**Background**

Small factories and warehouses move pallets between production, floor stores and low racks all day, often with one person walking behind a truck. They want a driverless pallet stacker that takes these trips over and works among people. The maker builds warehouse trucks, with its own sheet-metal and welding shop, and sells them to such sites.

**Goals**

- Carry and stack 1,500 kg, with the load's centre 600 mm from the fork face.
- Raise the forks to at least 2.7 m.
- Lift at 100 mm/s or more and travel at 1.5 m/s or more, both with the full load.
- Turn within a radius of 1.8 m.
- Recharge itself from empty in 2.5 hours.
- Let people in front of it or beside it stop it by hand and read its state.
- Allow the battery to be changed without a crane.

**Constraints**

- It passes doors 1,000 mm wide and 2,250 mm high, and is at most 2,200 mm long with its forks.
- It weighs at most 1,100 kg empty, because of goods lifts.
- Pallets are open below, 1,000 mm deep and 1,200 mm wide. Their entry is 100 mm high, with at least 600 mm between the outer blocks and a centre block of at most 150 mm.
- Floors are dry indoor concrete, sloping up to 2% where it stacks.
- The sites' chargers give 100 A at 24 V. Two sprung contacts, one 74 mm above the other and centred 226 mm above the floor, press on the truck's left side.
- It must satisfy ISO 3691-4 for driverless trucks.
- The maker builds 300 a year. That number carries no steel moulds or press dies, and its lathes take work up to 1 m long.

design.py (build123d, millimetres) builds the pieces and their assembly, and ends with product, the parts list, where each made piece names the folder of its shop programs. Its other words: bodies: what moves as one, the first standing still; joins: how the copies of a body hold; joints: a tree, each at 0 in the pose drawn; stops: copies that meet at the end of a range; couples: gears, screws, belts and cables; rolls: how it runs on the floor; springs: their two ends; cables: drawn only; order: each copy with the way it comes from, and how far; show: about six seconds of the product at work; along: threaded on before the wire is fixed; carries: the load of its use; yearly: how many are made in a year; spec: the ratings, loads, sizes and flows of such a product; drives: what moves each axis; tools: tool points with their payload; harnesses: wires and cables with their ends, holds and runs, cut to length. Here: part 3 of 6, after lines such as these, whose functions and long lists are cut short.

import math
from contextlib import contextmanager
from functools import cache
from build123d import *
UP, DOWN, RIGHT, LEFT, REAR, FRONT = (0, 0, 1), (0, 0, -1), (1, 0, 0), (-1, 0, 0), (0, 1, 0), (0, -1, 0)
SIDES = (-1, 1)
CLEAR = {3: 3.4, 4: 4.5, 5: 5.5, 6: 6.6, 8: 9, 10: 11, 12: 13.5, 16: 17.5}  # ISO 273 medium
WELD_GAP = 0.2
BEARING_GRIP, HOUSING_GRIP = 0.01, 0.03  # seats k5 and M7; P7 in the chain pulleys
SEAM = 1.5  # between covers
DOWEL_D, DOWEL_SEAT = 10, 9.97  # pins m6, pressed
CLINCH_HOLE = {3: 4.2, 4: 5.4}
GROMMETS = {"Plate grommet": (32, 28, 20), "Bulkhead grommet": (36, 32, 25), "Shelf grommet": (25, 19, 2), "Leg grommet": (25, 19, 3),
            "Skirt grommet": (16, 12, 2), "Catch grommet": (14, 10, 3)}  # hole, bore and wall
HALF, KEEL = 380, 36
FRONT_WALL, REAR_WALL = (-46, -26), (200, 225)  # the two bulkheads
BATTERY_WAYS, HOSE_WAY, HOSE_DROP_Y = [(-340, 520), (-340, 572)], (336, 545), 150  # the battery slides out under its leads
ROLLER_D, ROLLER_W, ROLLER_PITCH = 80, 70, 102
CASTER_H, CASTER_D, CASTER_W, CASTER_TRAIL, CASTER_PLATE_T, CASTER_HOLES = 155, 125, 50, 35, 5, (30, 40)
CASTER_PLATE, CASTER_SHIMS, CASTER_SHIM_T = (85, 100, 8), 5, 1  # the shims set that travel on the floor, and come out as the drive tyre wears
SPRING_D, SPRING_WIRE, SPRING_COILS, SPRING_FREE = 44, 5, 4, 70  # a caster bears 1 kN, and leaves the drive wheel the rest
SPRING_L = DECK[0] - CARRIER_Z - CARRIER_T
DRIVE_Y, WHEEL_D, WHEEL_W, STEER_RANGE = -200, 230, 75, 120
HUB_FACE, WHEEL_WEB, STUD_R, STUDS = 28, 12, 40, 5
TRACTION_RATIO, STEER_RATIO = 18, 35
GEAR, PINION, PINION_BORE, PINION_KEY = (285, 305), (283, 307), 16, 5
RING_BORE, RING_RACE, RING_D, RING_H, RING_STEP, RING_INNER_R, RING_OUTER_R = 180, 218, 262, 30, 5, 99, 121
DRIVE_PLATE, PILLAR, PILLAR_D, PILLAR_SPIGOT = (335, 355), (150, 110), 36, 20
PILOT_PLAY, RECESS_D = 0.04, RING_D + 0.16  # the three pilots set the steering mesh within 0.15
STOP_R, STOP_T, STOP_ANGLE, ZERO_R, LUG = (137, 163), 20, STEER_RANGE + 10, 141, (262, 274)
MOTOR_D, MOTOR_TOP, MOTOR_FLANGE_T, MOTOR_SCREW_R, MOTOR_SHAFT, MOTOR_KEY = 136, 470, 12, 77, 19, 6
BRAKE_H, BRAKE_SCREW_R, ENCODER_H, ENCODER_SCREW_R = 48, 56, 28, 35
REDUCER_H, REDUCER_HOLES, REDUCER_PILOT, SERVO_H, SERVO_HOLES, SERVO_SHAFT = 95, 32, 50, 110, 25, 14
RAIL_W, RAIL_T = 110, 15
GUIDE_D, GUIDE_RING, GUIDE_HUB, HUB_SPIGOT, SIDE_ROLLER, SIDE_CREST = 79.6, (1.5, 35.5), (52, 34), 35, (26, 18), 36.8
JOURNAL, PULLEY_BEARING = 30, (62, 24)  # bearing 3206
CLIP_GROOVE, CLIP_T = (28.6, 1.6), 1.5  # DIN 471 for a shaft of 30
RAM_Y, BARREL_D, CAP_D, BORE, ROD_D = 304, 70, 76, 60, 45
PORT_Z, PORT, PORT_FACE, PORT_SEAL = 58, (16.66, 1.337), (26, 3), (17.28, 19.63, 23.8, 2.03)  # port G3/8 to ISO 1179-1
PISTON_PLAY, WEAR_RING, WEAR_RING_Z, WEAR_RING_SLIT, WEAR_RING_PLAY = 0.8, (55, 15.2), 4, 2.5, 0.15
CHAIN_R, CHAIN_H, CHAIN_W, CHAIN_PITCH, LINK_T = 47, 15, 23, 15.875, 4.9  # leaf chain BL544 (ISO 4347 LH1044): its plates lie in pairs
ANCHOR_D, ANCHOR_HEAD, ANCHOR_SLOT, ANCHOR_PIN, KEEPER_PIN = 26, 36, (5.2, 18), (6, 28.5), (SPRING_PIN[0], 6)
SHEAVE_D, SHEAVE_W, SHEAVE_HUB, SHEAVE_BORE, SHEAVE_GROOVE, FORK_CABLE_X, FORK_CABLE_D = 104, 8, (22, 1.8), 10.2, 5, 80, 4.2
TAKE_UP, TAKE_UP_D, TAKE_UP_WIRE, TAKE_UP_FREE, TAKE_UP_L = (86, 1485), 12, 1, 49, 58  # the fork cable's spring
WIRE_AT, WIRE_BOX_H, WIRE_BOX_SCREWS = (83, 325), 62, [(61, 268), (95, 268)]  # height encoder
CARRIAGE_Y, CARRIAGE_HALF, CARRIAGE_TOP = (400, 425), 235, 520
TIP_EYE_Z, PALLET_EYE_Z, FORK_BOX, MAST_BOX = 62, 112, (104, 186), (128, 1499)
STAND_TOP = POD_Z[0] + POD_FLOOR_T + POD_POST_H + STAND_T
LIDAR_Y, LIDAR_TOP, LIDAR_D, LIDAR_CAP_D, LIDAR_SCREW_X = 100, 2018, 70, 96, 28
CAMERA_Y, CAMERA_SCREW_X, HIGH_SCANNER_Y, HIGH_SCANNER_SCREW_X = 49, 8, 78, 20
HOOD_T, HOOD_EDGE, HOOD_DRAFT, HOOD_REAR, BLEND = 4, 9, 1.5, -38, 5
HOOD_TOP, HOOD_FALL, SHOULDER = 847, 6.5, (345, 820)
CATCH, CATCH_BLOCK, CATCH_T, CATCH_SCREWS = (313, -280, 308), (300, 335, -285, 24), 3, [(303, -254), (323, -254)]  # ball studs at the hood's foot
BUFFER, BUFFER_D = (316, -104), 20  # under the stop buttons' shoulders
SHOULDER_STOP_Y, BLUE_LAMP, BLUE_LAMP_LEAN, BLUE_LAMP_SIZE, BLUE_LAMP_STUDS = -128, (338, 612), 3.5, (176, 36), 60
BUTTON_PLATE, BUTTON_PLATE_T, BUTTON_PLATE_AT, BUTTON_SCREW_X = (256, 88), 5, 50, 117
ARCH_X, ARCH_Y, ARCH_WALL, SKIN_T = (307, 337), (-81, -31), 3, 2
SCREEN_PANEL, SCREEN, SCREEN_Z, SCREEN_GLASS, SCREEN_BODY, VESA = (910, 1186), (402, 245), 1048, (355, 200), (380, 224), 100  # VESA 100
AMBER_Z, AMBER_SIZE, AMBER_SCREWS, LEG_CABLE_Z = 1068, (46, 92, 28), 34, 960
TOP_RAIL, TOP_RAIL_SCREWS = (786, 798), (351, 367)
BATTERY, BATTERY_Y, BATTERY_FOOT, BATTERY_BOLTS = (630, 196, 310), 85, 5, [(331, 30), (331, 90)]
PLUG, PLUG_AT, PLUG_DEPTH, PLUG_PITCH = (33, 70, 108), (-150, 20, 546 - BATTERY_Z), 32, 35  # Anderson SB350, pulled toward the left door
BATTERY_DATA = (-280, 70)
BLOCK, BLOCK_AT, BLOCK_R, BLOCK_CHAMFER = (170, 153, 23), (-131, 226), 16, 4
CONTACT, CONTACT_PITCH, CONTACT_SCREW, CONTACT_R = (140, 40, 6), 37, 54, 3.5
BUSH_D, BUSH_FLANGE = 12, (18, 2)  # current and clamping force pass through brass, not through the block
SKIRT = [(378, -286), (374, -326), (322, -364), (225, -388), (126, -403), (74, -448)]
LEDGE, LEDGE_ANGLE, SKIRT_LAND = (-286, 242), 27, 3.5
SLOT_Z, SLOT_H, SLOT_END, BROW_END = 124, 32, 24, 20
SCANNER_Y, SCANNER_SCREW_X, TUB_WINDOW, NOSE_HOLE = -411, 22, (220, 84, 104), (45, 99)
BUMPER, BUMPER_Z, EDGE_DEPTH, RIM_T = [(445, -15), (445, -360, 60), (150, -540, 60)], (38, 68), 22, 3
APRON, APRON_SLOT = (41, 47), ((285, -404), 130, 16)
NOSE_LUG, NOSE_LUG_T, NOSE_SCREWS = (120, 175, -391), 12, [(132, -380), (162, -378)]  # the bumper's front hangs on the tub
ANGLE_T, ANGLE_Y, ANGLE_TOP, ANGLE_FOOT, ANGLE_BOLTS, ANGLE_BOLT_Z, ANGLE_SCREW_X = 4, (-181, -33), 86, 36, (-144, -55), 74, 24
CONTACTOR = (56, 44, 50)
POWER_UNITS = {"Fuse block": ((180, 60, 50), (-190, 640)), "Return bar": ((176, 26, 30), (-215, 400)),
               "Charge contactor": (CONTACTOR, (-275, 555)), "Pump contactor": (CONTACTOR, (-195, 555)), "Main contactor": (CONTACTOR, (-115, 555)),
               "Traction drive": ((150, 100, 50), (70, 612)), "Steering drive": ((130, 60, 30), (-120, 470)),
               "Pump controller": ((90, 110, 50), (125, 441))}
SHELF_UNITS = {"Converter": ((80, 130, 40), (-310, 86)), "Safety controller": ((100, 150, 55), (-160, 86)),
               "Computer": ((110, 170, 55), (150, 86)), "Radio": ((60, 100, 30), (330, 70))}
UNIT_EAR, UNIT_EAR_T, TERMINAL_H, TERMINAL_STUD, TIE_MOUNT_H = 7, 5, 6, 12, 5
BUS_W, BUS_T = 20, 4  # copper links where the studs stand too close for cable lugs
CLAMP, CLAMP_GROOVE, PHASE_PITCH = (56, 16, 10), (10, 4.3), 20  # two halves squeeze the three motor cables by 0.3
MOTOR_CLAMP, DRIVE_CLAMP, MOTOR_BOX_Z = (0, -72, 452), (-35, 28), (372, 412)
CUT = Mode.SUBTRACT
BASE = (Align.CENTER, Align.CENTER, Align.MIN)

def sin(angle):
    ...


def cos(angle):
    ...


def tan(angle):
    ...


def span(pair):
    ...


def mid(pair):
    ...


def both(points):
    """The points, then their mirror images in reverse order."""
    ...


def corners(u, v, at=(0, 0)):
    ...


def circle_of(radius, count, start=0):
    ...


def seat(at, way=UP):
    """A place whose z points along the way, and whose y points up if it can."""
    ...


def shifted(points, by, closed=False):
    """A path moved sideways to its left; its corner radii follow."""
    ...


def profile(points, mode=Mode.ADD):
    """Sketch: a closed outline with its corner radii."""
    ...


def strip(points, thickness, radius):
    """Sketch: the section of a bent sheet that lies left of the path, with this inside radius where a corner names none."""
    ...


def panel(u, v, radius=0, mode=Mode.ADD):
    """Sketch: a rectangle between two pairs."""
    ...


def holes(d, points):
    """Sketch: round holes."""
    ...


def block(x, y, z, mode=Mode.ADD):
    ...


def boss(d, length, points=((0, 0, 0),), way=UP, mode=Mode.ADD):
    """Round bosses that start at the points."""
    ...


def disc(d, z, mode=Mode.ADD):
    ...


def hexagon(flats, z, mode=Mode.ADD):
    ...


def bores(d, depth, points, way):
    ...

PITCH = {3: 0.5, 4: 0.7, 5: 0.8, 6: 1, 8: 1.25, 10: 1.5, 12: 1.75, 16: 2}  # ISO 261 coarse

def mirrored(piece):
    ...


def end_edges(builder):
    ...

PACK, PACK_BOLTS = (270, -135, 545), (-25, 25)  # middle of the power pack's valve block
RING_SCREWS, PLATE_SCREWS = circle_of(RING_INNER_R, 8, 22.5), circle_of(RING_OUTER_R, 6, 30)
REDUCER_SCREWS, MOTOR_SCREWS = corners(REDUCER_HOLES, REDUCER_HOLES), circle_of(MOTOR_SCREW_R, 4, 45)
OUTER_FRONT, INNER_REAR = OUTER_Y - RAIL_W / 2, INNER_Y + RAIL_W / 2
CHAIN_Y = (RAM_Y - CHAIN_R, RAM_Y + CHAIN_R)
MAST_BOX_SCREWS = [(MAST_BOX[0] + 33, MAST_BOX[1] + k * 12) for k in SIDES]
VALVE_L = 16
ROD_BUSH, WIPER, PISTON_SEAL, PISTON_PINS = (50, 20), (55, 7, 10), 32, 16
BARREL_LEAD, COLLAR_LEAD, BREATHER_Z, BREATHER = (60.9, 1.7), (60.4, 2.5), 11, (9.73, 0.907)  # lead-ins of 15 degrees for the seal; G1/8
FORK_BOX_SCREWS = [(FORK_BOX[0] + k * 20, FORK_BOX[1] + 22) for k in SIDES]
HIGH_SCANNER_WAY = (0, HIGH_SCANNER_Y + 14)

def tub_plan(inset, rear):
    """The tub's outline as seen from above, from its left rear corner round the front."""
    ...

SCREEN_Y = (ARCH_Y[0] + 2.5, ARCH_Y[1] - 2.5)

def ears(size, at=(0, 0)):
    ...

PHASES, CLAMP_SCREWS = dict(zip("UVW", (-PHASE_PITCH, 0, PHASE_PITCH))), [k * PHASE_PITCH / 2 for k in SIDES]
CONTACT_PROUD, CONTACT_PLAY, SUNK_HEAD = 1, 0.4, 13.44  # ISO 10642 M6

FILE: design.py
@cache
def make_contact_bush():
    length = BLOCK[2] + CONTACT_PROUD - CONTACT[2]
    with BuildPart() as bush:
        disc(BUSH_FLANGE[0], (-BUSH_FLANGE[1], 0))
        disc(BUSH_D - 0.3, (0, length))
        chamfer(end_edges(bush), 0.3)
        disc(CLEAR[6], (-BUSH_FLANGE[1], length), CUT)
    return bush.part


@cache
def make_charging_plate():
    with BuildPart() as plate:
        with BuildSketch():
            RectangleRounded(*CONTACT[:2], CONTACT_R)
        extrude(amount=-CONTACT[2])
        with Locations(*both([(CONTACT_SCREW, 0)])):
            CounterSinkHole(CLEAR[6] / 2, SUNK_HEAD / 2, counter_sink_angle=90)
    return plate.part


# ---------------------------------------------------------------- skirt and bumper

SKIRT_LINE, BUMPER_LINE = both(SKIRT)[::-1], both(BUMPER)[::-1]
LEDGE_PLANE = Plane((0, *LEDGE), x_dir=RIGHT, z_dir=(0, -sin(LEDGE_ANGLE), cos(LEDGE_ANGLE)))
ANGLE_SCREWS = [(HALF + ANGLE_SCREW_X, mid(ANGLE_Y) + k * 35) for k in SIDES]
EDGE_LEAD = (-60, BUMPER[2][1] + EDGE_DEPTH, 59)  # the switch edge's cable

SCANNER_JACKS = [(0, SCANNER_Y + k * SCANNER_SCREW_X) for k in SIDES]  # set screws that level the scan plane


@cache
def skirt():
    lowest = [a[1] + SKIRT_LAND * (Vector(*b) - Vector(*a)).normalized().Y for a, b in zip(SKIRT, SKIRT[1:])]  # the edge is level across each bend
    lowest.append(SKIRT[-1][1] + SKIN_T * sin(LEDGE_ANGLE))
    heights = [LEDGE[1] + (y - LEDGE[0]) * tan(LEDGE_ANGLE) - SKIN_T / cos(LEDGE_ANGLE) - 0.04 for y in lowest + lowest[::-1]]
    with BuildPart() as wall:
        with BuildSketch(Plane.XY.offset(APRON[1])):
            strip(SKIRT_LINE, SKIN_T, SKIN_T)
        extrude(amount=LEDGE[1] - APRON[1])
        for k in range(len(SKIRT_LINE) - 1):  # each facet's top edge follows the ledge
            a, b = Vector(*SKIRT_LINE[k]), Vector(*SKIRT_LINE[k + 1])
            length, way = (b - a).length, (b - a).normalized()
            with BuildSketch(Plane(a, x_dir=way, z_dir=way.cross(Vector(UP)))):
                low = heights[k : k + 2]
                profile([(-1, low[0]), (SKIRT_LAND, low[0]), (length - SKIRT_LAND, low[1]), (length + 1, low[1]), (length + 1, LEDGE[1] + 5), (-1, LEDGE[1] + 5)])
                if k in (1, len(SKIRT_LINE) - 3):
                    with Locations((SLOT_END + SLOT_H / 2 if k == 1 else length - SLOT_END - SLOT_H / 2, SLOT_Z)):
                        Circle(SLOT_H / 2)
                        Rectangle(length, SLOT_H, align=(Align.MIN if k == 1 else Align.MAX, Align.CENTER))
            extrude(amount=4 * SKIN_T, both=True, mode=CUT)
        block((-SKIRT[2][0] - 3, SKIRT[2][0] + 3), (BUMPER[2][1], LEDGE[0]), (SLOT_Z - SLOT_H / 2, SLOT_Z + SLOT_H / 2), CUT)
        bores(GROMMETS["Skirt grommet"][0], SKIN_T, [(EDGE_LEAD[0], SKIRT[-1][1], EDGE_LEAD[2])], REAR)
        bores(5, SKIN_T, both([(NOSE_HOLE[0], SKIRT[-1][1], NOSE_HOLE[1])]), REAR)
    return wall.part


def skirt_band(mode):
    """The skirt, parted over the ends of the scanner's slot."""
    a, b = Vector(*SKIRT[2]), Vector(*SKIRT[1])
    way = (b - a).normalized()
    seam, out = a + way * BROW_END, Vector(way.Y, -way.X)
    with BuildPart() as band:
        add(skirt())
        with BuildSketch(Plane.XY.offset(SLOT_Z)):
            profile(both([tuple(seam + out * reach)[:2] for reach in (200, -20)]))
        extrude(amount=LEDGE[1], mode=mode)
    return band.part


@cache
def make_skirt_wall():
    return skirt_band(CUT)


@cache
def make_skirt_brow():
    return skirt_band(Mode.INTERSECT)


@cache
def make_skirt_ledge():
    with BuildPart() as ledge:
        with BuildSketch(LEDGE_PLANE):
            profile([(x, (y - LEDGE[0]) / cos(LEDGE_ANGLE)) for x, y in SKIRT_LINE])
            profile([(x, (y - LEDGE[0]) / cos(LEDGE_ANGLE), *[0.88 * r for r in rest]) for x, y, *rest in tub_plan(-SEAM, 0)], CUT)
        extrude(amount=-SKIN_T)
    return ledge.part


@cache
def make_bumper_apron():
    (x, y), length, width = APRON_SLOT
    lean = math.degrees(math.atan2(BUMPER[1][1] - BUMPER[2][1], BUMPER[1][0] - BUMPER[2][0]))
    with BuildPart() as apron:
        with BuildSketch():
            profile(shifted(BUMPER_LINE, EDGE_DEPTH + RIM_T + WELD_GAP))
            profile(tub_plan(-1, 0), CUT)
            for side in SIDES:
                with Locations((side * x, y)):
                    SlotOverall(length, width, rotation=side * lean, mode=CUT)
            holes(6, both(ANGLE_SCREWS))
            holes(CLEAR[6] + 1, both(NOSE_SCREWS))
            holes(CLEAR[4], both([(SCANNER_SCREW_X, SCANNER_Y)]))
            holes(5, SCANNER_JACKS)
        extrude(amount=span(APRON))
    return apron.part


@cache
def make_bumper_rim():
    with BuildPart() as rim:
        with BuildSketch():
            profile(shifted(BUMPER_LINE, EDGE_DEPTH) + shifted(BUMPER_LINE, EDGE_DEPTH + RIM_T)[::-1])
        extrude(amount=span(BUMPER_Z))
        bores(13, RIM_T, [(*EDGE_LEAD[:2], EDGE_LEAD[2] - BUMPER_Z[0])], REAR)
    return rim.part


@cache
def make_right_bumper_angle():
    with BuildPart() as angle:
        with BuildSketch(Plane.XZ.offset(-ANGLE_Y[0])):
            strip([(HALF, ANGLE_TOP), (HALF, APRON[1]), (HALF + ANGLE_FOOT, APRON[1])], ANGLE_T, ANGLE_T)
        extrude(amount=-span(ANGLE_Y))
        bores(CLEAR[8], ANGLE_T, [(HALF, y, ANGLE_BOLT_Z) for y in ANGLE_BOLTS], RIGHT)
        bores(CLEAR[6], ANGLE_T, [(*p, APRON[1]) for p in ANGLE_SCREWS], UP)
    return angle.part


@cache
def make_left_bumper_angle():
    return mirrored(make_right_bumper_angle())


# ---------------------------------------------------------------- standard parts

CAP_HEAD = {3: (5.5, 2.5), 4: (7, 3), 5: (8.5, 4), 6: (10, 5), 8: (13, 6), 10: (16, 8), 12: (18, 10)}  # ISO 4762: across, key
BUTTON_HEAD = {3: (5.7, 2), 4: (7.6, 2.5), 5: (9.5, 3), 6: (10.5, 4)}  # ISO 7380
FLATS, BOLT_HEAD = {3: 5.5, 4: 7, 6: 10, 8: 13, 10: 16, 12: 18, 16: 24}, {8: 5.3, 10: 6.4, 16: 10}  # ISO 4017
NUT_H, THIN_NUT_H = {4: 3.2, 6: 5.2, 8: 6.8, 12: 10.8, 16: 14.8}, {12: 6, 16: 8}  # ISO 4032 and 4035
ROLLER_BEARING, RACE_GAP, SEAL_W, KEY_L, WASHER_T = (47, 14), 0.6, 7, 20, 1.6  # bearing 6204


@cache
def make_cap_screw(d, length):
    with BuildPart() as screw:
        disc(CAP_HEAD[d][0], (0, d))
        disc(d, (-length, 0))
        chamfer(end_edges(screw), d / 10)
        hexagon(CAP_HEAD[d][1], (0.45 * d, d), CUT)
    return screw.part


@cache
def make_button_screw(d, length):
    (across, key), top = BUTTON_HEAD[d], 0.55 * d
    with BuildPart() as screw:
        with BuildSketch(Plane.XZ):
            profile([(0, -length), (d / 2, -length), (d / 2, 0), (across / 2, 0), (across / 2, 0.15 * top), (0.42 * across, 0.65 * top, d / 2), (0.3 * across, top), (0, top)])
        revolve()
        hexagon(0.85 * key, (0.4 * top, top), CUT)
    return screw.part


@cache
def make_sunk_screw(d, length):
    with BuildPart() as screw:
        with BuildSketch(Plane.XZ):
            profile([(0, -length), (d / 2, -length), (d / 2, (d - SUNK_HEAD) / 2), (SUNK_HEAD / 2, 0), (0, 0)])
        revolve()
        hexagon(BUTTON_HEAD[d][1], (-0.4 * d, 0), CUT)
    return screw.part


@cache
def make_bolt(d, length):
    with BuildPart() as bolt:
        hexagon(FLATS[d], (0, BOLT_HEAD[d]))
        disc(d, (-length, 0))
    return bolt.part


@cache
def make_set_screw(d, length):
    with BuildPart() as screw:
        disc(d, (-length, 0))
        hexagon(d / 2, (-d / 2, 0), CUT)
    return screw.part


@cache
def hex_ring(d, flats, height):
    with BuildPart() as nut:
        hexagon(flats, (0, height))
        disc(d, (0, height), CUT)
    return nut.part


def make_nut(d):
    return hex_ring(d, FLATS[d], NUT_H[d])


def make_thin_nut(d):
    return hex_ring(d, FLATS[d], THIN_NUT_H[d])


@cache
def make_dowel(d, length):
    with BuildPart() as pin:
        disc(d, (0, length))
        chamfer(end_edges(pin), d / 12)
    return pin.part


@cache
def make_standoff(d, length, stud=0):
    with BuildPart() as post:
        with BuildSketch():
            RegularPolygon(FLATS[d] / 2, 6, major_radius=False, rotation=30)
        extrude(amount=length)
        disc(d, (length - 2 * d, length), CUT)
        if stud:
            disc(d - 1.3 * PITCH[d], (-stud, 0))
            disc(d, (-stud, -1.5 * PITCH[d]))
            chamfer(post.edges().group_by(Axis.Z)[0], 0.6 * PITCH[d])
        else:
            disc(d, (0, 2 * d), CUT)
    return post.part


@cache
def make_pull_dowel():
    with BuildPart() as pin:
        add(make_dowel(DOWEL_D, 32))
        disc(6, (22, 32), CUT)
    return pin.part


@cache
def make_shoulder_screw(length):
    """ISO 7379, shoulder 10."""
    with BuildPart() as screw:
        disc(16, (length, length + 7))
        disc(10, (0, length))
        disc(6.25, (-2.8, 0))
        disc(8, (-13, -2.8))
        chamfer(end_edges(screw), 0.8)
        hexagon(5, (length + 2.8, length + 7), CUT)
    return screw.part


@cache
def make_clinch_nut(d):
    with BuildPart() as nut:
        disc(7.9, (0, 2))
        disc(CLINCH_HOLE[d], (-0.9, 0))
        disc(d, (-0.9, 2), CUT)
    return nut.part


CHAIN_PIN_L, CHAIN_PIN_GRIP, E_CLIP = 30, ANCHOR_D + 0.2, (5, 11, 0.7)  # DIN 6799


@cache
def make_chain_pin():
    with BuildPart() as pin:
        disc(9, (0, 2))
        disc(ANCHOR_PIN[0] - 0.05, (-CHAIN_PIN_GRIP, 0))
        disc(E_CLIP[0], (-CHAIN_PIN_L, 0))
        disc(ANCHOR_PIN[0] - 0.05, (-CHAIN_PIN_L, -CHAIN_PIN_GRIP - E_CLIP[2] - 0.05))
        chamfer(end_edges(pin), 0.4)
    return pin.part


@cache
def make_chain_link():
    """One pair of plates of the inner link in which a chain ends."""
    with BuildPart() as link:
        with BuildSketch(Plane.YZ):
            SlotCenterPoint((0, CHAIN_PITCH / 2), (0, 0), CHAIN_H)
            holes(ANCHOR_PIN[0], [(0, 0), (0, CHAIN_PITCH)])
        extrude(amount=LINK_T / 2, both=True)
    return link.part


@cache
def make_slit_sleeve(bore, outside, length):
    """A spring pin, or a wrapped bush."""
    with BuildPart() as sleeve:
        disc(outside, (0, length))
        disc(bore, (0, length), CUT)
        chamfer(end_edges(sleeve), 0.3)
        block((0, outside), (-0.15, 0.15), (0, length), CUT)
    return sleeve.part


@cache
def make_wiper():
    (outside, case, height), r = WIPER, ROD_D / 2
    with BuildPart() as wiper:
        with BuildSketch(Plane.XZ):
            profile([(r + 1, 0), (outside / 2, 0), (outside / 2, case), (r + 3, case), (r + 0.8, height), (r - 0.2, height), (r + 1, case - 1)])
        revolve()
    return wiper.part


@cache
def make_port_seal_lip():
    (bore, web, _, thickness), proud = PORT_SEAL, 0.3
    half = [(bore / 2, 0.3 * thickness), (bore / 2 + 0.3, -proud), (bore / 2 + 0.6, -proud), (web / 2, 0)]
    with BuildPart() as lip:
        with BuildSketch(Plane.XZ):
            profile(half + [(r, thickness - z) for r, z in half[::-1]])
        revolve()
    return lip.part


@cache
def make_breather():
    with BuildPart() as plug:
        hexagon(13, (0, 4))
        disc(11, (0, 7))
        disc(BREATHER[0], (-5, 0))
        chamfer(end_edges(plug), 0.6)
    return plug.part


@cache
def make_spring_post():
    reach = CHAIN_Y[0] - OUTER_FRONT
    with BuildPart() as post:
        disc(5, (-8, 0))
        hexagon(8, (0, reach - 3))
        disc(4, (0, reach + 2))
        disc(7, (reach + 2, reach + 4))
    return post.part


@cache
def make_take_up_spring():
    loop = (TAKE_UP_D - TAKE_UP_WIRE) / 2
    coils = (2 * loop - 1.5 * TAKE_UP_WIRE, TAKE_UP_L - 2 * loop + 1.5 * TAKE_UP_WIRE)
    with BuildPart() as spring:
        disc(TAKE_UP_D, coils)
        with Locations(*[seat((0, 0, z), REAR) for z in (loop - TAKE_UP_WIRE / 2, TAKE_UP_L - loop + TAKE_UP_WIRE / 2)]):
            Torus(loop, TAKE_UP_WIRE / 2)
        with BuildSketch(Plane.XY.offset(coils[0])):
            Circle(TAKE_UP_D / 2 - TAKE_UP_WIRE)
            Rectangle(TAKE_UP_D, 1.2 * TAKE_UP_WIRE, mode=CUT)
        extrude(amount=span(coils), mode=CUT)
        disc(TAKE_UP_D - 2 * TAKE_UP_WIRE, (coils[0] + 2, coils[1] - 2), CUT)
    return spring.part


GRIP_L = 16


@cache
def make_cable_grip():
    """A wedge clamp with an eye: the cable comes in at its top and leaves at its side."""
    with BuildPart() as grip:
        with BuildSketch(Plane.YZ):
            panel((-4, 4), (-2.5, 8), 3)
            holes(4, [(0, 2)])
        extrude(amount=1, both=True)
        disc(10, (6, GRIP_L))
    return grip.part


@cache
def make_ball_stud():
    neck, bore = CATCH[1] - CATCH_BLOCK[2] + CATCH_T + 2, GROMMETS["Catch grommet"][1]
    with BuildPart() as stud:
        disc(6, (-10, 0))
        disc(bore, (0, neck + 2))
        hexagon(13, (0, 3))
        with Locations((0, 0, neck + 3.4)):
            Sphere(bore / 2 + 1)
    return stud.part


BUFFER_H = HOOD_TOP - TOP_RAIL[1] + (BUFFER[1] - HOOD_REAR) * tan(HOOD_FALL) - HOOD_T + 0.5  # it presses on the hood's roof


@cache
def make_hood_buffer():
    with BuildPart() as buffer:
        disc(BUFFER_D, (0, round(BUFFER_H)))
        fillet(buffer.edges().group_by(Axis.Z)[-1], BUFFER_D / 2 - 1)
        disc(6, (-10, 0))
    return buffer.part


@cache
def make_e_clip():
    with BuildPart() as clip:
        add(make_ring(*E_CLIP))
        block((0, E_CLIP[1]), (-2.05, 2.05), (0, E_CLIP[2]), CUT)
    return clip.part


@cache
def make_wire_end():
    with BuildPart() as fitting:
        hexagon(8, (0, 5))
        disc(4, (0, 10))
        disc(5, (-8, 0))
    return fitting.part


@cache
def make_weld_stud():
    with BuildPart() as stud:
        disc(5.5, (0, 0.8))
        disc(4, (0, 30))
    return stud.part


@cache
def make_seal(bore, outside):
    """A U-cup whose lips open to +z. They are drawn free: fitting squeezes them by 14%."""
    half = [(0.3, 1), (0.08, 1), (-0.08, 0.82), (0.05, 0.4), (0.02, 0.06), (0.07, 0)]
    with BuildPart() as seal:
        with BuildSketch(Plane.XZ):
            profile([((bore + u * (outside - bore)) / 2, v * SEAL_W) for u, v in [(0.5, 0.56), *half, *[(1 - u, v) for u, v in half[::-1]]]])
        revolve()
    return seal.part


@cache
def make_ring(bore, outside, width):
    """A bearing's ring, a shim or a washer."""
    with BuildPart() as ring:
        disc(outside, (0, width))
        disc(bore, (0, width), CUT)
    return ring.part


@cache
def make_guide_ring():
    width = WEAR_RING[1] - 0.2
    with BuildPart() as band:
        add(make_ring(WEAR_RING[0], BORE - WEAR_RING_PLAY, width))
        block((0, BORE), (-WEAR_RING_SLIT / 2, WEAR_RING_SLIT / 2), (0, width), CUT)
    return band.part


@cache
def make_circlip():
    with BuildPart() as clip:
        with BuildSketch():
            Circle(CLIP_GROOVE[0] / 2 + 3.2)
            panel((-6, 6), (-CLIP_GROOVE[0] / 2 - 5, 0), 2)
            holes(CLIP_GROOVE[0], [(0, 0)])
            holes(2, both([(4, -CLIP_GROOVE[0] / 2 - 2.4)]))
            panel((-2, 2), (-JOURNAL, 0), mode=CUT)
        extrude(amount=CLIP_T)
    return clip.part


@cache
def make_key(width):
    with BuildPart() as key:
        with BuildSketch():
            SlotOverall(KEY_L, width)
        extrude(amount=width)
        chamfer(key.edges().filter_by(Plane.XY), 0.3)
    return key.part


def key_seat(shaft, width, z):
    """Where a key to DIN 6885 lies in an upright shaft."""
    return seat((shaft / 2 - width / 2 - 0.5, 0, z), RIGHT) * Rot(0, 0, 90)


def keyways(places, width):
    with BuildSketch(*map(Plane, places)) as slots:
        SlotOverall(KEY_L, width)
    extrude(slots.sketch, amount=width, mode=CUT)


def keyed_bore(d, width, z):
    disc(d, z, CUT)
    block((0, d / 2 + width / 2 - 0.2), (-width / 2, width / 2), z, CUT)


@cache
def make_caster_spring():
    with BuildPart() as spring:
        disc(SPRING_D, (0, SPRING_L))
        disc(SPRING_D - 2 * SPRING_WIRE, (0, SPRING_L), CUT)
    return spring.part


@cache
def make_grommet(name):
    hole, bore, wall = GROMMETS[name]
    with BuildPart() as grommet:
        disc(hole, (-wall, 0))
        for z in ((-wall - 2, -wall), (0, 2)):
            disc(hole + min(hole / 4, 6 if wall < 10 else 4), z)
        disc(bore, (-wall - 2, 2), CUT)
        fillet(end_edges(grommet), 1)
    return grommet.part


@cache
def make_tie_mount():
    with BuildPart() as mount:
        Box(19, 19, 1.5, align=BASE)
        Box(11, 7, TIE_MOUNT_H, align=BASE)
        block((-3, 3), (-4, 4), (1.5, 3.7), CUT)
    return mount.part


# ---------------------------------------------------------------- where bought units take their cables: kind, place and way out

BRAKE_TOP, SERVO_Z = MOTOR_TOP + BRAKE_H, DRIVE_PLATE[1] + REDUCER_H
FORK_BOX_SIZE, MAST_BOX_SIZE, BOX_GLAND, MAST_GLAND_X = (60, 28, 57), (50, 40, 24), (10, 4), 17
SWITCH_DEPTH, SENSOR_L, ZERO_L, FAN_T = 42, 40, 92, 25
GAUGE_AT, GAUGE_PORT, GAUGE_STUD, GAUGE_L = (-50, -40, -10), (13.16, 1.337), 12, 36  # gauge port G1/4 to ISO 1179-1
LEAD_GLAND, BRAKE_GLAND = (15, 20), (20, -32)  # glands that grip the leads of brake and encoder


def on_face(name, **ports):
    depth = {**POWER_UNITS, **SHELF_UNITS}[name][0][2]
    return {name: {port: (by, (u, v, depth + TERMINAL_H * by.startswith("ring")), UP) for port, (by, u, v) in ports.items()}}


def lead(at, way):
    return {"lead": ("lead", at, way)}


PORTS = {
    **on_face("Fuse block", feed=("ring M10", 0, 18), charge=("ring M8", -70, -20), pump=("ring M8", -20, -20), steering=("ring M5", 35, -20), traction=("ring M8", 60, -20),
              converter=("ring M5", 35, 18)),
    **on_face("Return bar", charge=("ring M8", -76, 0), battery=("ring M10", -44, 0), converter=("ring M5", -18, 0), steering=("ring M5", 0, 0), drives=("ring M8", 75, 0)),
    **on_face("Charge contactor", feed=("ring M8", -15, 0), load=("ring M8", 15, 0)),
    **on_face("Pump contactor", feed=("ring M8", -15, 0), load=("ring M8", 15, 0)),
    **on_face("Main contactor", feed=("ring M8", -15, 0), load=("ring M8", 15, 0)),
    **on_face("Traction drive", plus=("ring M6", -60, -37), minus=("ring M6", -25, -37),
              **{phase: ("ring M6", DRIVE_CLAMP[0] + x, -12) for phase, x in PHASES.items()}),
    **on_face("Steering drive", plus=("ring M5", -50, 15), minus=("ring M5", -50, -15), motor=("MR60", -18, 0), encoder=("Micro-Fit 2x2", 15, 14), monitor=("Micro-Fit 2x2", 45, -14)),
    **on_face("Pump controller", plus=("ring M8", -30, 4), minus=("ring M8", -30, -41), M1=("ring M8", 0, 40), M2=("ring M8", 30, 40), valve=("Micro-Fit 2x1", 25, -5),
              pressure=("Micro-Fit 2x2", 25, -35)),
    **on_face("Converter", plus=("ring M5", 20, -48), minus=("ring M5", -20, -48), output=("pluggable 5.08 2", 0, 30), enable=("JST XH 2", 0, -5)),
    **on_face("Safety controller", front=("pluggable 3.81 10", 22, -60), left=("pluggable 3.81 4", -28, -60), scanner=("pluggable 3.81 8", 24, -30),
              console=("pluggable 3.81 4", -28, -30), motion=("pluggable 3.81 8", 24, 0), right=("pluggable 3.81 4", -28, 0),
              link=("pluggable 3.81 6", 24, 30), pod=("pluggable 3.81 8", 24, 60), mast=("pluggable 3.81 6", -28, 60)),
    **on_face("Computer", link=("pluggable 3.81 4", -32, 0), screen=("USB-C", 25, -50), radio=("RJ45", 25, -10), lidar=("RJ45", 25, 30), camera=("USB-A", -25, 45)),
    **on_face("Radio", network=("RJ45", 0, 5), aerial=("SMA", 0, 35)),
    "Battery plug": {pole: ("lead", (0, k * PLUG_PITCH / 2, PLUG[2] - PLUG_DEPTH), UP) for pole, k in (("minus", -1), ("plus", 1))},
    "Battery": {"data": ("M12 4", (*BATTERY_DATA, BATTERY[2] + 10), UP)},
    "Traction motor": {phase: ("lead", (x, MOTOR_CLAMP[1] - CLAMP[2], MOTOR_BOX_Z[1]), UP) for phase, x in PHASES.items()},
    "Brake": lead((*BRAKE_GLAND, BRAKE_H + LEAD_GLAND[1]), UP),
    "Traction encoder": lead((0, 0, ENCODER_H + LEAD_GLAND[1]), UP),
    "Steering motor": {"power": ("lead", (0, 30, 60), REAR), "encoder": ("lead", (14, 30, 95), REAR)},
    "Power pack": {"M1": ("ring M8", (-66, -16, 150), LEFT), "M2": ("ring M8", (-66, 16, 150), LEFT), "valve": ("lead", (-30, -82, 0), LEFT),
                   "oil": ("fitting", (HOSE_WAY[0] - PACK[0], 45, 0), REAR)},
    "Pressure sensor": lead((0, 0, GAUGE_L), UP),
    "Burst valve": {"oil": ("fitting", (0, 0, VALVE_L), UP)},
    "Height encoder": lead((12, -38, WIRE_BOX_H), UP),
    "Fork box": {port: ("M8 3", (x, FORK_BOX_SIZE[1] / 2, 20), REAR) for port, x in (("pallet", -15), ("left", 0), ("right", 15))},
    "Mast box": lead((14, -8, MAST_BOX_SIZE[2]), UP),
    "Lidar": {"data": ("M12 8", (LIDAR_D / 2, 0, 22), RIGHT)},
    "Camera": {"data": ("USB-C", (12, 0, 40), RIGHT)},
    "High scanner": {"data": ("JST GH 8", (0, HIGH_SCANNER_WAY[1] - HIGH_SCANNER_Y, 0), UP)},
    "Low scanner": {"data": ("M8 8", (-30, 14, 36), LEFT)},
    "Switch edge": {"contact": ("M8 3", EDGE_LEAD, REAR)},
    "Touchscreen": {"data": ("USB-C", (SCREEN_BODY[0] / 2, -50, -22), RIGHT)},
    "Mushroom stop": {"contact": ("JST PH 4", (0, 0, -BUTTON_PLATE_T - 40), DOWN)},
    "Shoulder stop": {"contact": ("JST PH 4", (0, 0, -24), DOWN)},
    "Zero switch": lead((0, 0, ZERO_L), UP),
    "Aerial": lead((0, 0, -12), DOWN),
    "Standoff M6x30": {"stud": ("ring M6", (0, 0, 0), DOWN)},
    **dict.fromkeys(("Amber lamp", "Blue lamp"), {"supply": ("JST PH 2", (0, 0, 0), DOWN)}),
    **dict.fromkeys(("Fan", "Sounder"), {"supply": ("JST PH 2", (22, 40, FAN_T - 6), REAR)}),
    **dict.fromkeys(("Photocell", "Mast switch"), lead((0, 0, SENSOR_L), UP)),
    **dict.fromkeys(("Push button", "Selector", "Key switch"), {"contact": ("JST XH 2", (0, 0, -SWITCH_DEPTH), DOWN)}),
}
PORTS["Charge contactor"]["coil"] = PORTS["Pump contactor"]["coil"] = PORTS["Main contactor"]["coil"] = ("Micro-Fit 2x1", (0, -CONTACTOR[1] / 2, 22), FRONT)
PORTS["Traction drive"].update(control=("Micro-Fit 2x3", (25, 50, 22), REAR), onward=("Micro-Fit 2x3", (-62, -50, 25), FRONT), monitor=("Micro-Fit 2x2", (-62, 50, 22), REAR),
                               encoder=("Micro-Fit 2x3", (15, -50, 25), FRONT), brake=("Micro-Fit 2x1", (35, -50, 25), FRONT))
PORTS["Steering drive"].update(control=("Micro-Fit 2x3", (65, 12, 24), RIGHT), onward=("Micro-Fit 2x3", (65, -12, 24), RIGHT))
PORTS["Pump controller"]["control"] = ("Micro-Fit 2x3", (-45, 17, 24), LEFT)
SOCKET = {"Micro": (10.5, 7.5, 6), "JST": (10.5, 6.3, 4), "MR60": (19.6, 8.6, 8), "RJ45": (14, 13.6, 13), "USB-A": (16.6, 8.6, 12), "USB-C": (12.6, 7, 6.5),
          "SMA": (8.6, 4), "M8": (11.6, 7), "M12": (15.6, 9)}


def ports(name):
    """The unit's terminal studs and sockets."""
    for by, at, way in PORTS[name].values():
        size = (float(by.split()[1]) * int(by.split()[2]) + 1.6, 13, 7) if by.startswith("pluggable") else next((s for k, s in SOCKET.items() if by.startswith(k)), ())
        if by.startswith("ring"):
            stud = int(by.partition("M")[2])
            boss(2 * stud, TERMINAL_H + 6, [at], -Vector(way))
            boss(stud, TERMINAL_STUD, [at], way)
        elif len(size) == 2:
            bores(*size, [at], -Vector(way))
            boss(size[0] / 2, size[1], [at], -Vector(way))
        elif size:
            with Locations(seat(at, -Vector(way))):
                Box(*size, align=BASE, mode=CUT)
                Box(0.7 * size[0], 1.5, size[2], align=BASE)  # the contacts


def terminal(name, port):
    """A stud on the power plate: its thread, and its place as (x, z)."""
    by, (u, v, _), _ = PORTS[name][port]
    return int(by.partition("M")[2]), Vector(POWER_UNITS[name][1]) + Vector(u, v)


def cased(u, v, z, radius):
    """A case with round upright edges."""
    with BuildSketch(Plane.XY.offset(z[0])) as plan:
        panel(u, v, radius)
    extrude(plan.sketch, amount=span(z))


def centred(width):
    return (-width / 2, width / 2)


# ---------------------------------------------------------------- copper links between the units' studs

BUS_LINKS = {"Contactor link": [(("Fuse block", "charge"), ("Charge contactor", "load")), (("Fuse block", "pump"), ("Pump contactor", "feed")),
                           (("Fuse block", "traction"), ("Main contactor", "feed"))],
             "Drive link": [(("Main contactor", "load"), ("Traction drive", "plus"))]}


def bus_link(one, other):
    (first, start), (second, stop_at) = terminal(*one), terminal(*other)
    pitch = (stop_at - start).length
    with BuildPart() as link:
        with BuildSketch():
            SlotCenterPoint((pitch / 2, 0), (0, 0), BUS_W)
            holes(CLEAR[first], [(0, 0)])
            holes(CLEAR[second], [(pitch, 0)])
        extrude(amount=BUS_T)
    return link.part


@cache
def make_contactor_link():
    return bus_link(*BUS_LINKS["Contactor link"][0])


@cache
def make_drive_link():
    return bus_link(*BUS_LINKS["Drive link"][0])


# ---------------------------------------------------------------- bought wheels and drives

AXLE_Z, SHAFT_X, SPUR, CROWN_R, BEVEL_RATIO = WHEEL_D / 2, 72, (246, 260), 60, 6
SPUR_RATIO = TRACTION_RATIO // BEVEL_RATIO
INPUT_D = 2 * SHAFT_X / (SPUR_RATIO + 1)
WHEEL_STUDS, BRAKE_SCREWS, ENCODER_SCREWS = circle_of(STUD_R, STUDS), circle_of(BRAKE_SCREW_R, 3, 90), both([(ENCODER_SCREW_R, 0)])
MOTOR_KEYS = [key_seat(MOTOR_SHAFT, MOTOR_KEY, z) for z in (SPUR[1] + 2, MOTOR_TOP + 15)]
PINION_KEY_AT, SERVO_KEY_AT = key_seat(PINION_BORE, PINION_KEY, mid(PINION) - DRIVE_PLATE[1]), key_seat(SERVO_SHAFT, PINION_KEY, -15)
CASTER_RACE, CASTER_AXLE = (70, 10), (0, -CASTER_TRAIL, CASTER_D / 2 - CASTER_H)


@cache
def make_load_roller():
    with BuildPart() as roller:
        Cylinder(ROLLER_D / 2, ROLLER_W)
        fillet(end_edges(roller), 3)
        Cylinder(20, ROLLER_W, mode=CUT)
        for side in SIDES:
            bores(ROLLER_BEARING[0] - BEARING_GRIP, ROLLER_BEARING[1], [(0, 0, side * ROLLER_W / 2)], (0, 0, -side))
    return roller.part


SIDE_ROLLER_SEAT = seat((0, 0, SIDE_CREST - SIDE_ROLLER[0] / 2), RIGHT)


@cache
def make_roller_hub():
    with BuildPart() as hub:
        disc(GUIDE_HUB[0], (0, GUIDE_HUB[1]))
        disc(HUB_SPIGOT - 0.1, (-RAIL_T, 0))
        chamfer(end_edges(hub), 1)
        disc(12, (-RAIL_T, 3), CUT)
        with Locations(SIDE_ROLLER_SEAT):
            Cylinder(SIDE_ROLLER[0] / 2 + 0.05, SIDE_ROLLER[1] + 0.1, mode=CUT)
    return hub.part


@cache
def make_guide_roller():
    with BuildPart() as roller:
        disc(GUIDE_D, GUIDE_RING)
        fillet(end_edges(roller), 1)
        disc(GUIDE_HUB[0] + 0.1, GUIDE_RING, CUT)
    return roller.part


@cache
def make_side_roller():
    with BuildPart() as roller:
        Cylinder(SIDE_ROLLER[0] / 2, SIDE_ROLLER[1])
    return roller.part


@cache
def make_caster_plate():
    with BuildPart() as plate:
        cased(*map(centred, CASTER_PLATE[:2]), (-CASTER_PLATE_T, 0), CASTER_PLATE[2])
        disc(CASTER_RACE[0], (-CASTER_PLATE_T - CASTER_RACE[1], 0))
        disc(CASTER_RACE[0] - 12, (-CASTER_PLATE_T - CASTER_RACE[1], -CASTER_PLATE_T), CUT)
        bores(CLEAR[8], CASTER_PLATE_T, [(*p, 0) for p in corners(*CASTER_HOLES)], DOWN)
    return plate.part


@cache
def make_caster_fork():
    top, (_, y, z) = -CASTER_PLATE_T - CASTER_RACE[1] - 0.1, CASTER_AXLE
    with BuildPart() as fork:
        with BuildSketch(Plane.YZ):
            profile([(30, top), (-28, top), (y - 16, z - 14, 12), (y + 12, z - 14, 12)])
        extrude(amount=CASTER_W / 2 + 5, both=True)
        block(centred(CASTER_W + 1), centred(2 * CASTER_D), (-CASTER_H, top - 6), CUT)
        disc(CASTER_RACE[0], (top - 6, top))
        disc(CASTER_RACE[0] - 12.2, (top, -CASTER_PLATE_T - 0.1))
        boss(12, CASTER_W + 18, [(-CASTER_W / 2 - 9, y, z)], RIGHT)
    return fork.part


@cache
def make_caster_wheel():
    with BuildPart() as wheel:
        Cylinder(CASTER_D / 2, CASTER_W)
        fillet(end_edges(wheel), 5)
        Cylinder(6.05, CASTER_W, mode=CUT)
    return wheel.part


@cache
def make_drive_wheel():
    with BuildPart() as wheel:
        Cylinder(WHEEL_D / 2, WHEEL_W)
        fillet(end_edges(wheel), 6)
        Cylinder(WHEEL_D / 2 - 32, WHEEL_W, mode=CUT)
        disc(WHEEL_D - 60, (HUB_FACE - WHEEL_WEB, HUB_FACE))
        disc(50.1, (0, HUB_FACE), CUT)
        bores(CLEAR[12], HUB_FACE, [(*p, 0) for p in WHEEL_STUDS], UP)
    return wheel.part

@cache
def make_gearbox():
    """The case of the helical and bevel stages. Its lug meets the steering's stops 2.5 degrees past the working range."""
    leg = (48, 112)
    with BuildPart() as case:
        with BuildSketch(Plane.YZ.offset(leg[0])):
            with Locations((0, AXLE_Z)):
                Circle(CROWN_R + 10)
            profile(both([(CROWN_R + 8, AXLE_Z + 16), (42, SPUR[0])]))
        extrude(amount=span(leg))
        disc(200, (WHEEL_D + 10, LUG[0]))
        boss(INPUT_D * SPUR_RATIO + 10, 26, [(SHAFT_X, 0, WHEEL_D + 10)])
        disc(220, (LUG[0], GEAR[0]))
        disc(RING_BORE - PILOT_PLAY, (GEAR[0], GEAR[1] + 6))  # centres both the ring gear and the slewing ring
        disc(RING_BORE - 7.8, (GEAR[0], GEAR[1] + 6), CUT)
        chamfer(case.edges().group_by(Axis.Z)[-1], 0.8)
        block(centred(16), (-ZERO_R - 7, 0), LUG)
        disc(INPUT_D + 2, (SPUR[0] - 0.1, SPUR[1] + 1), CUT)
        disc(30.1, (SPUR[1], GEAR[0]), CUT)
        bores(INPUT_D * SPUR_RATIO + 2, span(SPUR) + 0.2, [(SHAFT_X, 0, SPUR[0] - 0.1)], UP)
        bores(24.1, SPUR[0] - AXLE_Z, [(SHAFT_X, 0, AXLE_Z)], UP)
        bores(45.1, span(leg) - 6, [(leg[0], 0, AXLE_Z)], RIGHT)
        bores(2 * CROWN_R + 4, 38.1, [(leg[0] + 10, 0, AXLE_Z)], RIGHT)
        bores(8, 16, [(*p, GEAR[0]) for p in RING_SCREWS + MOTOR_SCREWS], DOWN)
    return case.part


@cache
def make_gearbox_hub():
    with BuildPart() as hub:
        with BuildSketch(Plane.XZ):
            cone = [(r, SHAFT_X + r / BEVEL_RATIO + 0.3) for r in (40, CROWN_R)]
            profile([(0, HUB_FACE - WHEEL_WEB), (25, HUB_FACE - WHEEL_WEB), (25, HUB_FACE), (55, HUB_FACE), (55, 46), (22.5, 46), (22.5, cone[0][1]), *cone,
                     (CROWN_R, 96), (22.5, 96), (22.5, 105), (0, 105)])
        revolve()
        boss(12, HUB_FACE, [(*p, 0) for p in WHEEL_STUDS])
    return hub.part


@cache
def make_gearbox_shaft():
    wheel = INPUT_D * SPUR_RATIO / 2 - 0.3
    with BuildPart() as shaft:
        with BuildSketch(Plane.XZ):
            cone = [(r / BEVEL_RATIO, AXLE_Z + r) for r in (40, CROWN_R + 2)]
            profile([(0, cone[0][1]), *cone, (12, cone[1][1]), (12, SPUR[0]), (wheel, SPUR[0]), (wheel, SPUR[1]), (0, SPUR[1])])
        revolve()
    return shaft.part


@cache
def make_gearbox_input():
    with BuildPart() as pinion:
        disc(INPUT_D, SPUR)
        disc(30, (SPUR[1], GEAR[0] - 6))
        keyed_bore(MOTOR_SHAFT, MOTOR_KEY, (SPUR[0], GEAR[0]))
    return pinion.part


@cache
def make_traction_motor():
    with BuildPart() as motor:
        disc(MOTOR_D, (GEAR[0], MOTOR_TOP))
        disc(RING_BORE - 8, (GEAR[0], GEAR[0] + MOTOR_FLANGE_T))
        cased(centred(60), (-94, -50), MOTOR_BOX_Z, 8)
        with Locations(seat(MOTOR_CLAMP, REAR)):  # pad for the cable clamp
            Box(*CLAMP[:2], 20, align=BASE)
        bores(4, 13, [(x, *MOTOR_CLAMP[1:]) for x in CLAMP_SCREWS], REAR)
        disc(MOTOR_SHAFT + 0.1, (GEAR[0], MOTOR_TOP), CUT)
        disc(81, (GEAR[0] + 34.9, MOTOR_TOP - 29.9), CUT)
        bores(CLEAR[8], MOTOR_FLANGE_T, [(*p, GEAR[0]) for p in MOTOR_SCREWS], UP)
        bores(6, 15, [(*p, MOTOR_TOP) for p in BRAKE_SCREWS], DOWN)
    return motor.part


@cache
def make_traction_rotor():
    with BuildPart() as rotor:
        disc(MOTOR_SHAFT, (SPUR[0] + 2, BRAKE_TOP + 8))
        chamfer(end_edges(rotor), 1)
        disc(80, (GEAR[0] + 35, MOTOR_TOP - 30))
        keyways(MOTOR_KEYS, MOTOR_KEY)
    return rotor.part


@cache
def make_brake():
    with BuildPart() as brake:
        disc(MOTOR_D - 8, (0, BRAKE_H))
        chamfer(end_edges(brake), 1.5)
        boss(*LEAD_GLAND, [(*BRAKE_GLAND, BRAKE_H)])
        disc(36, (0, BRAKE_H), CUT)
        disc(98, (7.8, 16.2), CUT)
        bores(CLEAR[6], BRAKE_H, [(*p, 0) for p in BRAKE_SCREWS], UP)
        bores(4, 10, [(*p, BRAKE_H) for p in ENCODER_SCREWS], DOWN)
    return brake.part


@cache
def make_brake_disc():
    with BuildPart() as rotor:
        disc(95, (8, 16))
        disc(34, (4, 26))
        keyed_bore(MOTOR_SHAFT, MOTOR_KEY, (4, 26))
    return rotor.part


@cache
def make_traction_encoder():
    with BuildPart() as encoder:
        cased(centred(2 * ENCODER_SCREW_R + 14), centred(24), (0, 4), 8)
        disc(52, (0, ENCODER_H))
        boss(*LEAD_GLAND, [(0, 0, ENCODER_H)])
        disc(24, (0, 12), CUT)
        bores(CLEAR[4], 4, [(*p, 0) for p in ENCODER_SCREWS], UP)
    return encoder.part


@cache
def make_slewing_inner():
    with BuildPart() as ring:
        add(make_ring(RING_BORE, RING_RACE - 0.2, RING_H))
        bores(CLEAR[8], RING_H, [(*p, 0) for p in RING_SCREWS], UP)
        bores(14, 9, [(*p, RING_H) for p in RING_SCREWS], DOWN)
    return ring.part


@cache
def make_slewing_outer():
    with BuildPart() as ring:
        add(make_ring(RING_RACE, RING_D, RING_H))
        bores(10, RING_H, [(*p, 0) for p in PLATE_SCREWS], UP)
    return ring.part


@cache
def make_reducer():
    with BuildPart() as case:
        cased(centred(80), centred(80), (0, 8), 8)
        disc(64, (0, REDUCER_H))
        cased(centred(60), centred(60), (REDUCER_H - 14, REDUCER_H), 9)
        disc(REDUCER_PILOT, (-8, 0))
        disc(20.1, (-8, REDUCER_H), CUT)
        disc(51, (9.9, 55.1), CUT)
        disc(24.1, (55, REDUCER_H - 2.6), CUT)
        bores(CLEAR[6], 8, [(*p, 0) for p in REDUCER_SCREWS], UP)
        bores(4, 12, [(*p, REDUCER_H) for p in corners(SERVO_HOLES, SERVO_HOLES)], DOWN)
    return case.part


@cache
def make_reducer_output():
    end, shoulder = (z - DRIVE_PLATE[1] for z in PINION)
    with BuildPart() as carrier:
        disc(PINION_BORE, (end + 0.5, shoulder))
        disc(20, (shoulder, 10))
        disc(50, (10, 55))
        chamfer(end_edges(carrier), 0.5)
        disc(6, (end, end + 14), CUT)
        keyways([PINION_KEY_AT], PINION_KEY)
    return carrier.part


@cache
def make_reducer_input():
    with BuildPart() as sleeve:
        disc(24, (55.3, REDUCER_H - 2.7))
        keyed_bore(SERVO_SHAFT, PINION_KEY, (REDUCER_H - 30, REDUCER_H))
    return sleeve.part


@cache
def make_steering_motor():
    with BuildPart() as motor:
        cased(centred(60), centred(60), (0, SERVO_H), 9)
        for x, y in corners(SERVO_HOLES, SERVO_HOLES):
            bores(CLEAR[4], SERVO_H, [(x, y, 0)], UP)
            bores(14, SERVO_H, [(x, y, 7)], UP)
        disc(SERVO_SHAFT + 0.1, (0, 90), CUT)
        disc(33, (14.9, 75.1), CUT)
    return motor.part


@cache
def make_steering_rotor():
    with BuildPart() as rotor:
        disc(SERVO_SHAFT, (-28, 88))
        chamfer(end_edges(rotor), 0.5)
        disc(32, (15, 75))
        keyways([SERVO_KEY_AT], PINION_KEY)
    return rotor.part


PACK_BACK = FRONT_WALL[0] - PACK[1]


@cache
def make_power_pack():
    """Valve block with the motor above it, the tank below and the lowering valve's coil in front."""
    with BuildPart() as pack:
        cased((-85, 90), (-100, 85), (-240, -30), 24)
        disc(114, (30, 205))
        fillet(pack.edges().group_by(Axis.Z)[0] + pack.edges().group_by(Axis.Z)[-1], 10)
        block((-50, 48), (-58, PACK_BACK), centred(60))
        block((-30, 10), (-104, -58), centred(40))
        boss(30, 16, [(62, -72, -30)])  # filler and breather
        boss(22, 30, [(48, 0, 0)], RIGHT)
        boss(19, 45, [(HOSE_WAY[0] - PACK[0], 0, 0)], REAR)
        bores(10, 20, [(x, PACK_BACK, 0) for x in PACK_BOLTS], FRONT)
        bores(GAUGE_PORT[0], GAUGE_STUD + 2, [GAUGE_AT], RIGHT)
        ports("Power pack")
    return pack.part


@cache
def make_pressure_sensor():
    with BuildPart() as gauge:
        hexagon(19, (0, 8))
        disc(18, (0, GAUGE_L))
        disc(GAUGE_PORT[0], (-GAUGE_STUD, 0))
        chamfer(end_edges(gauge), 1)
    return gauge.part


@cache
def make_burst_valve():
    with BuildPart() as valve:
        hexagon(22, (0, VALVE_L))
        disc(PORT[0], (-12, 0))
        disc(8, (-12, VALVE_L), CUT)
    return valve.part


# ---------------------------------------------------------------- bought electrics


@cache
def make_unit(name):
    """A drive, controller, contactor or fuse block with two ears."""
    width, height, depth = size = {**POWER_UNITS, **SHELF_UNITS}[name][0]
    with BuildPart() as unit:
        cased(centred(width), centred(height), (0, depth), 4)
        chamfer(unit.edges().group_by(Axis.Z)[-1], 1.5)
        cased(centred(2 * UNIT_EAR + 4), centred(height + 4 * UNIT_EAR), (0, UNIT_EAR_T), 4)
        bores(CLEAR[4], UNIT_EAR_T, [(*p, 0) for p in ears(size)], UP)
        ports(name)
    return unit.part


DRIVE_CLAMP_HOLES = [(DRIVE_CLAMP[0] + x, DRIVE_CLAMP[1], POWER_UNITS["Traction drive"][0][2]) for x in CLAMP_SCREWS]


@cache
def make_traction_drive():
    with BuildPart() as drive:
        add(make_unit("Traction drive"))
        bores(4, 13, DRIVE_CLAMP_HOLES, DOWN)
    return drive.part


@cache
def make_battery_plug():
    with BuildPart() as plug:
        cased(*map(centred, PLUG[:2]), (-PLUG_DEPTH, PLUG[2] - PLUG_DEPTH), 3)
    return plug.part


@cache
def make_battery():
    (length, width, height), (x, y, z) = BATTERY, PLUG_AT
    feet = [(u, v - BATTERY_Y, 0) for u, v in both(BATTERY_BOLTS)]
    with BuildPart() as battery:
        cased(centred(length), centred(width), (0, height), 5)
        cased(centred(2 * feet[0][0] + 24), (feet[0][1] - 15, feet[1][1] + 15), (0, BATTERY_FOOT), 5)
        block((x, x + PLUG[2]), (y - 19, y + 19), (height, z + 38))
        with Locations(seat(PLUG_AT, RIGHT)):
            Box(PLUG[0] - 0.04, PLUG[1] - 0.04, PLUG_DEPTH, align=BASE, mode=CUT)
        boss(22, 10, [PORTS["Battery"]["data"][1]], DOWN)
        bores(CLEAR[8], BATTERY_FOOT, feet, UP)
        with BuildSketch(Plane.XY.offset(height / 3)):  # pull handle
            strip([(-length / 2, 60), (-length / 2 - 40, 60), (-length / 2 - 40, -60), (-length / 2, -60)], 8, 8)
        extrude(amount=16)
        ports("Battery")
    return battery.part


@cache
def make_sensor(length):
    """A threaded barrel M12 x 1 that looks down its -z."""
    with BuildPart() as sensor:
        disc(12, (0, length - 5))
        disc(9, (0, length))
    return sensor.part


@cache
def make_height_encoder():
    with BuildPart() as encoder:
        cased((-34, 24), (-48, 10), (0, WIRE_BOX_H), 6)
        cased((-34, 24), (-66, 10), (0, 4), 6)
        disc(12, (WIRE_BOX_H, WIRE_BOX_H + 8))
        bores(CLEAR[6], 4, [(x - WIRE_AT[0], y - WIRE_AT[1], 0) for x, y in WIRE_BOX_SCREWS], UP)
    return encoder.part


@cache
def make_fork_box():
    width, height, depth = FORK_BOX_SIZE
    with BuildPart() as box:
        cased(centred(width), centred(height), (0, depth), 1)
        cased(centred(width - 4), (0, 30), (0, 4), 5)
        boss(*BOX_GLAND, [(FORK_CABLE_X - FORK_BOX[0], height / 2, CARRIAGE_Y[0] - CHAIN_Y[1])], REAR)
        bores(CLEAR[5], 4, [(x - FORK_BOX[0], z - FORK_BOX[1], 0) for x, z in FORK_BOX_SCREWS], UP)
        ports("Fork box")
    return box.part


@cache
def make_mast_box():
    width, height, depth = MAST_BOX_SIZE
    with BuildPart() as box:
        cased(centred(width), centred(height), (0, depth), 1)
        cased((-41, 0), centred(height), (0, 4), 4)
        boss(*BOX_GLAND, [(-MAST_GLAND_X, height / 2, CHAIN_Y[0] - OUTER_FRONT)], REAR)
        bores(CLEAR[5], 4, [(MAST_BOX[0] - x, z - MAST_BOX[1], 0) for x, z in MAST_BOX_SCREWS], UP)
    return box.part


LIDAR_CAP_T, HIGH_WINDOW, LOW_WINDOW = 9, (-32, -15), (52, 88)


@cache
def make_lidar():
    with BuildPart() as lidar:
        disc(LIDAR_D, (0, LIDAR_TOP - LIDAR_CAP_T - STAND_TOP))
        bores(5, 10, both([(LIDAR_SCREW_X, 0, 0)]), UP)
        ports("Lidar")
    return lidar.part


@cache
def make_lidar_cap():
    with BuildPart() as cap:
        with BuildSketch(Plane.XZ):
            profile([(0, 0), (LIDAR_D / 2, 0), (LIDAR_CAP_D / 2, 2), (LIDAR_CAP_D / 2, 6, 2), (LIDAR_D / 2 - 6, LIDAR_CAP_T), (0, LIDAR_CAP_T)])
        revolve()
    return cap.part


@cache
def make_camera():
    with BuildPart() as camera:
        cased(centred(24), centred(24), (0, 96), 4)
        bores(10, 1, [(0, -12, z) for z in (25, 50, 75)], REAR)
        bores(3, 7, both([(CAMERA_SCREW_X, 0, 0)]), UP)
        ports("Camera")
    return camera.part


@cache
def make_high_scanner():
    with BuildPart() as scanner:
        cased(centred(52), centred(52), (HIGH_WINDOW[1], 0), 12)
        disc(30, HIGH_WINDOW)
        disc(40, (HIGH_WINDOW[0] - 4, HIGH_WINDOW[0]))
        bores(3, 8, both([(HIGH_SCANNER_SCREW_X, 0, 0)]), DOWN)
    return scanner.part


@cache
def make_low_scanner():
    with BuildPart() as scanner:
        cased(centred(60), centred(60), (0, LOW_WINDOW[0]), 6)
        bores(4, 10, both([(SCANNER_SCREW_X, 0, 0)]), UP)
    return scanner.part


@cache
def make_low_scanner_window():
    low, top = LOW_WINDOW
    with BuildPart() as window:
        with BuildSketch(Plane.XZ):
            profile([(0, low), (29, low), (29, low + 12), (25, low + 12, 2), (19, top + 8, 2), (0, top + 8)])
        revolve()
        cased(centred(60), centred(60), (low, low + 12), 6)
    return window.part


@cache
def make_switch_edge():
    with BuildPart() as edge:
        with BuildSketch(Plane.XY.offset(BUMPER_Z[0])):
            profile(BUMPER_LINE)
        extrude(amount=span(BUMPER_Z))
        fillet([e for e in edge.edges().filter_by(Plane.XY) if e.center().Y < BUMPER[0][1] - 1], 10)
        with BuildSketch(Plane.XY.offset(BUMPER_Z[0])):
            profile(shifted(BUMPER_LINE, EDGE_DEPTH))
        extrude(amount=span(BUMPER_Z), mode=CUT)
    return edge.part


BEZEL_T, GLASS_T = 10, 1.5


@cache
def make_touchscreen():
    with BuildPart() as screen:
        cased(*map(centred, SCREEN), (0, BEZEL_T), 8)
        chamfer(screen.edges().group_by(Axis.Z)[-1], 2)
        cased(*map(centred, SCREEN_BODY), (-span(SCREEN_Y), 0), 4)
        block(*map(centred, SCREEN_GLASS), (BEZEL_T - 2, BEZEL_T), CUT)
        bores(4, 10, [(*p, -span(SCREEN_Y)) for p in corners(VESA / 2, VESA / 2)], UP)
        ports("Touchscreen")
    return screen.part


@cache
def make_screen_glass():
    with BuildPart() as glass:
        Box(*SCREEN_GLASS, GLASS_T, align=BASE)
    return glass.part


AMBER_FOOT, AMBER_BASE = 6, 8


@cache
def make_amber_lamp():
    screws = [(0, k * AMBER_SCREWS) for k in SIDES]
    with BuildPart() as lamp:
        cased(*map(centred, AMBER_SIZE[:2]), (0, AMBER_BASE), 8)
        cased(*[centred(size - 2) for size in AMBER_SIZE[:2]], (0, AMBER_SIZE[2]), 7)
        fillet(lamp.edges().group_by(Axis.Z)[-1], 6)
        bores(CLEAR[3], AMBER_FOOT, [(*p, 0) for p in screws], UP)
        bores(9, AMBER_SIZE[2], [(*p, AMBER_FOOT) for p in screws], UP)
    return lamp.part


DIODES, DIODE_PITCH, LENS_SCREWS = 6, 23, both([(76, 0, 10.5)])


@cache
def make_blue_lamp():
    with BuildPart() as lamp:
        with BuildSketch():
            SlotOverall(*BLUE_LAMP_SIZE)
        extrude(amount=5)
        chamfer(lamp.edges().group_by(Axis.Z)[-1], 1.5)
        boss(4, 12, both([(BLUE_LAMP_STUDS, 0, 0)]), DOWN)
        bores(3, 5, [(x, y, 0) for x, y, _ in LENS_SCREWS], UP)
    return lamp.part


@cache
def make_blue_lens():
    with BuildPart() as lens:
        with BuildSketch(Plane.XY.offset(5)):
            SlotOverall(BLUE_LAMP_SIZE[0] - 10, BLUE_LAMP_SIZE[1] - 10)
        extrude(amount=8)
        fillet(lens.edges().group_by(Axis.Z)[-1], 5)
        with Locations((0, 0, 13)):
            with GridLocations(DIODE_PITCH, 0, DIODES + 1, 1):  # flutes between the diodes
                Box(1.5, BLUE_LAMP_SIZE[1], 2, mode=CUT)
            with GridLocations(DIODE_PITCH, 0, DIODES, 1):
                Cylinder(6, 2, mode=CUT)
        bores(CLEAR[3], 8, LENS_SCREWS, DOWN)
        bores(6.5, 5, LENS_SCREWS, UP)
    return lens.part


BEZEL_H = 11


@cache
def make_switch_barrel():
    with BuildPart() as barrel:
        disc(29.5, (0, BEZEL_H))
        disc(22, (-16, 0))
        disc(20, (-SWITCH_DEPTH, 0))
        chamfer(end_edges(barrel), 1)
        ports("Push button")
    return barrel.part


@cache
def make_knob(d, height, stem=0):
    """A round button, or a mushroom on its stem."""
    with BuildPart() as knob:
        disc(d, (stem, height))
        fillet(knob.edges().group_by(Axis.Z)[-1], min(4, (height - stem) / 3))
        disc(0.45 * d, (0, height))
    return knob.part


@cache
def make_turn_knob(thickness, height):
    with BuildPart() as knob:
        disc(23, (0, 3))
        cased(centred(thickness), centred(22), (0, height), thickness / 3)
    return knob.part
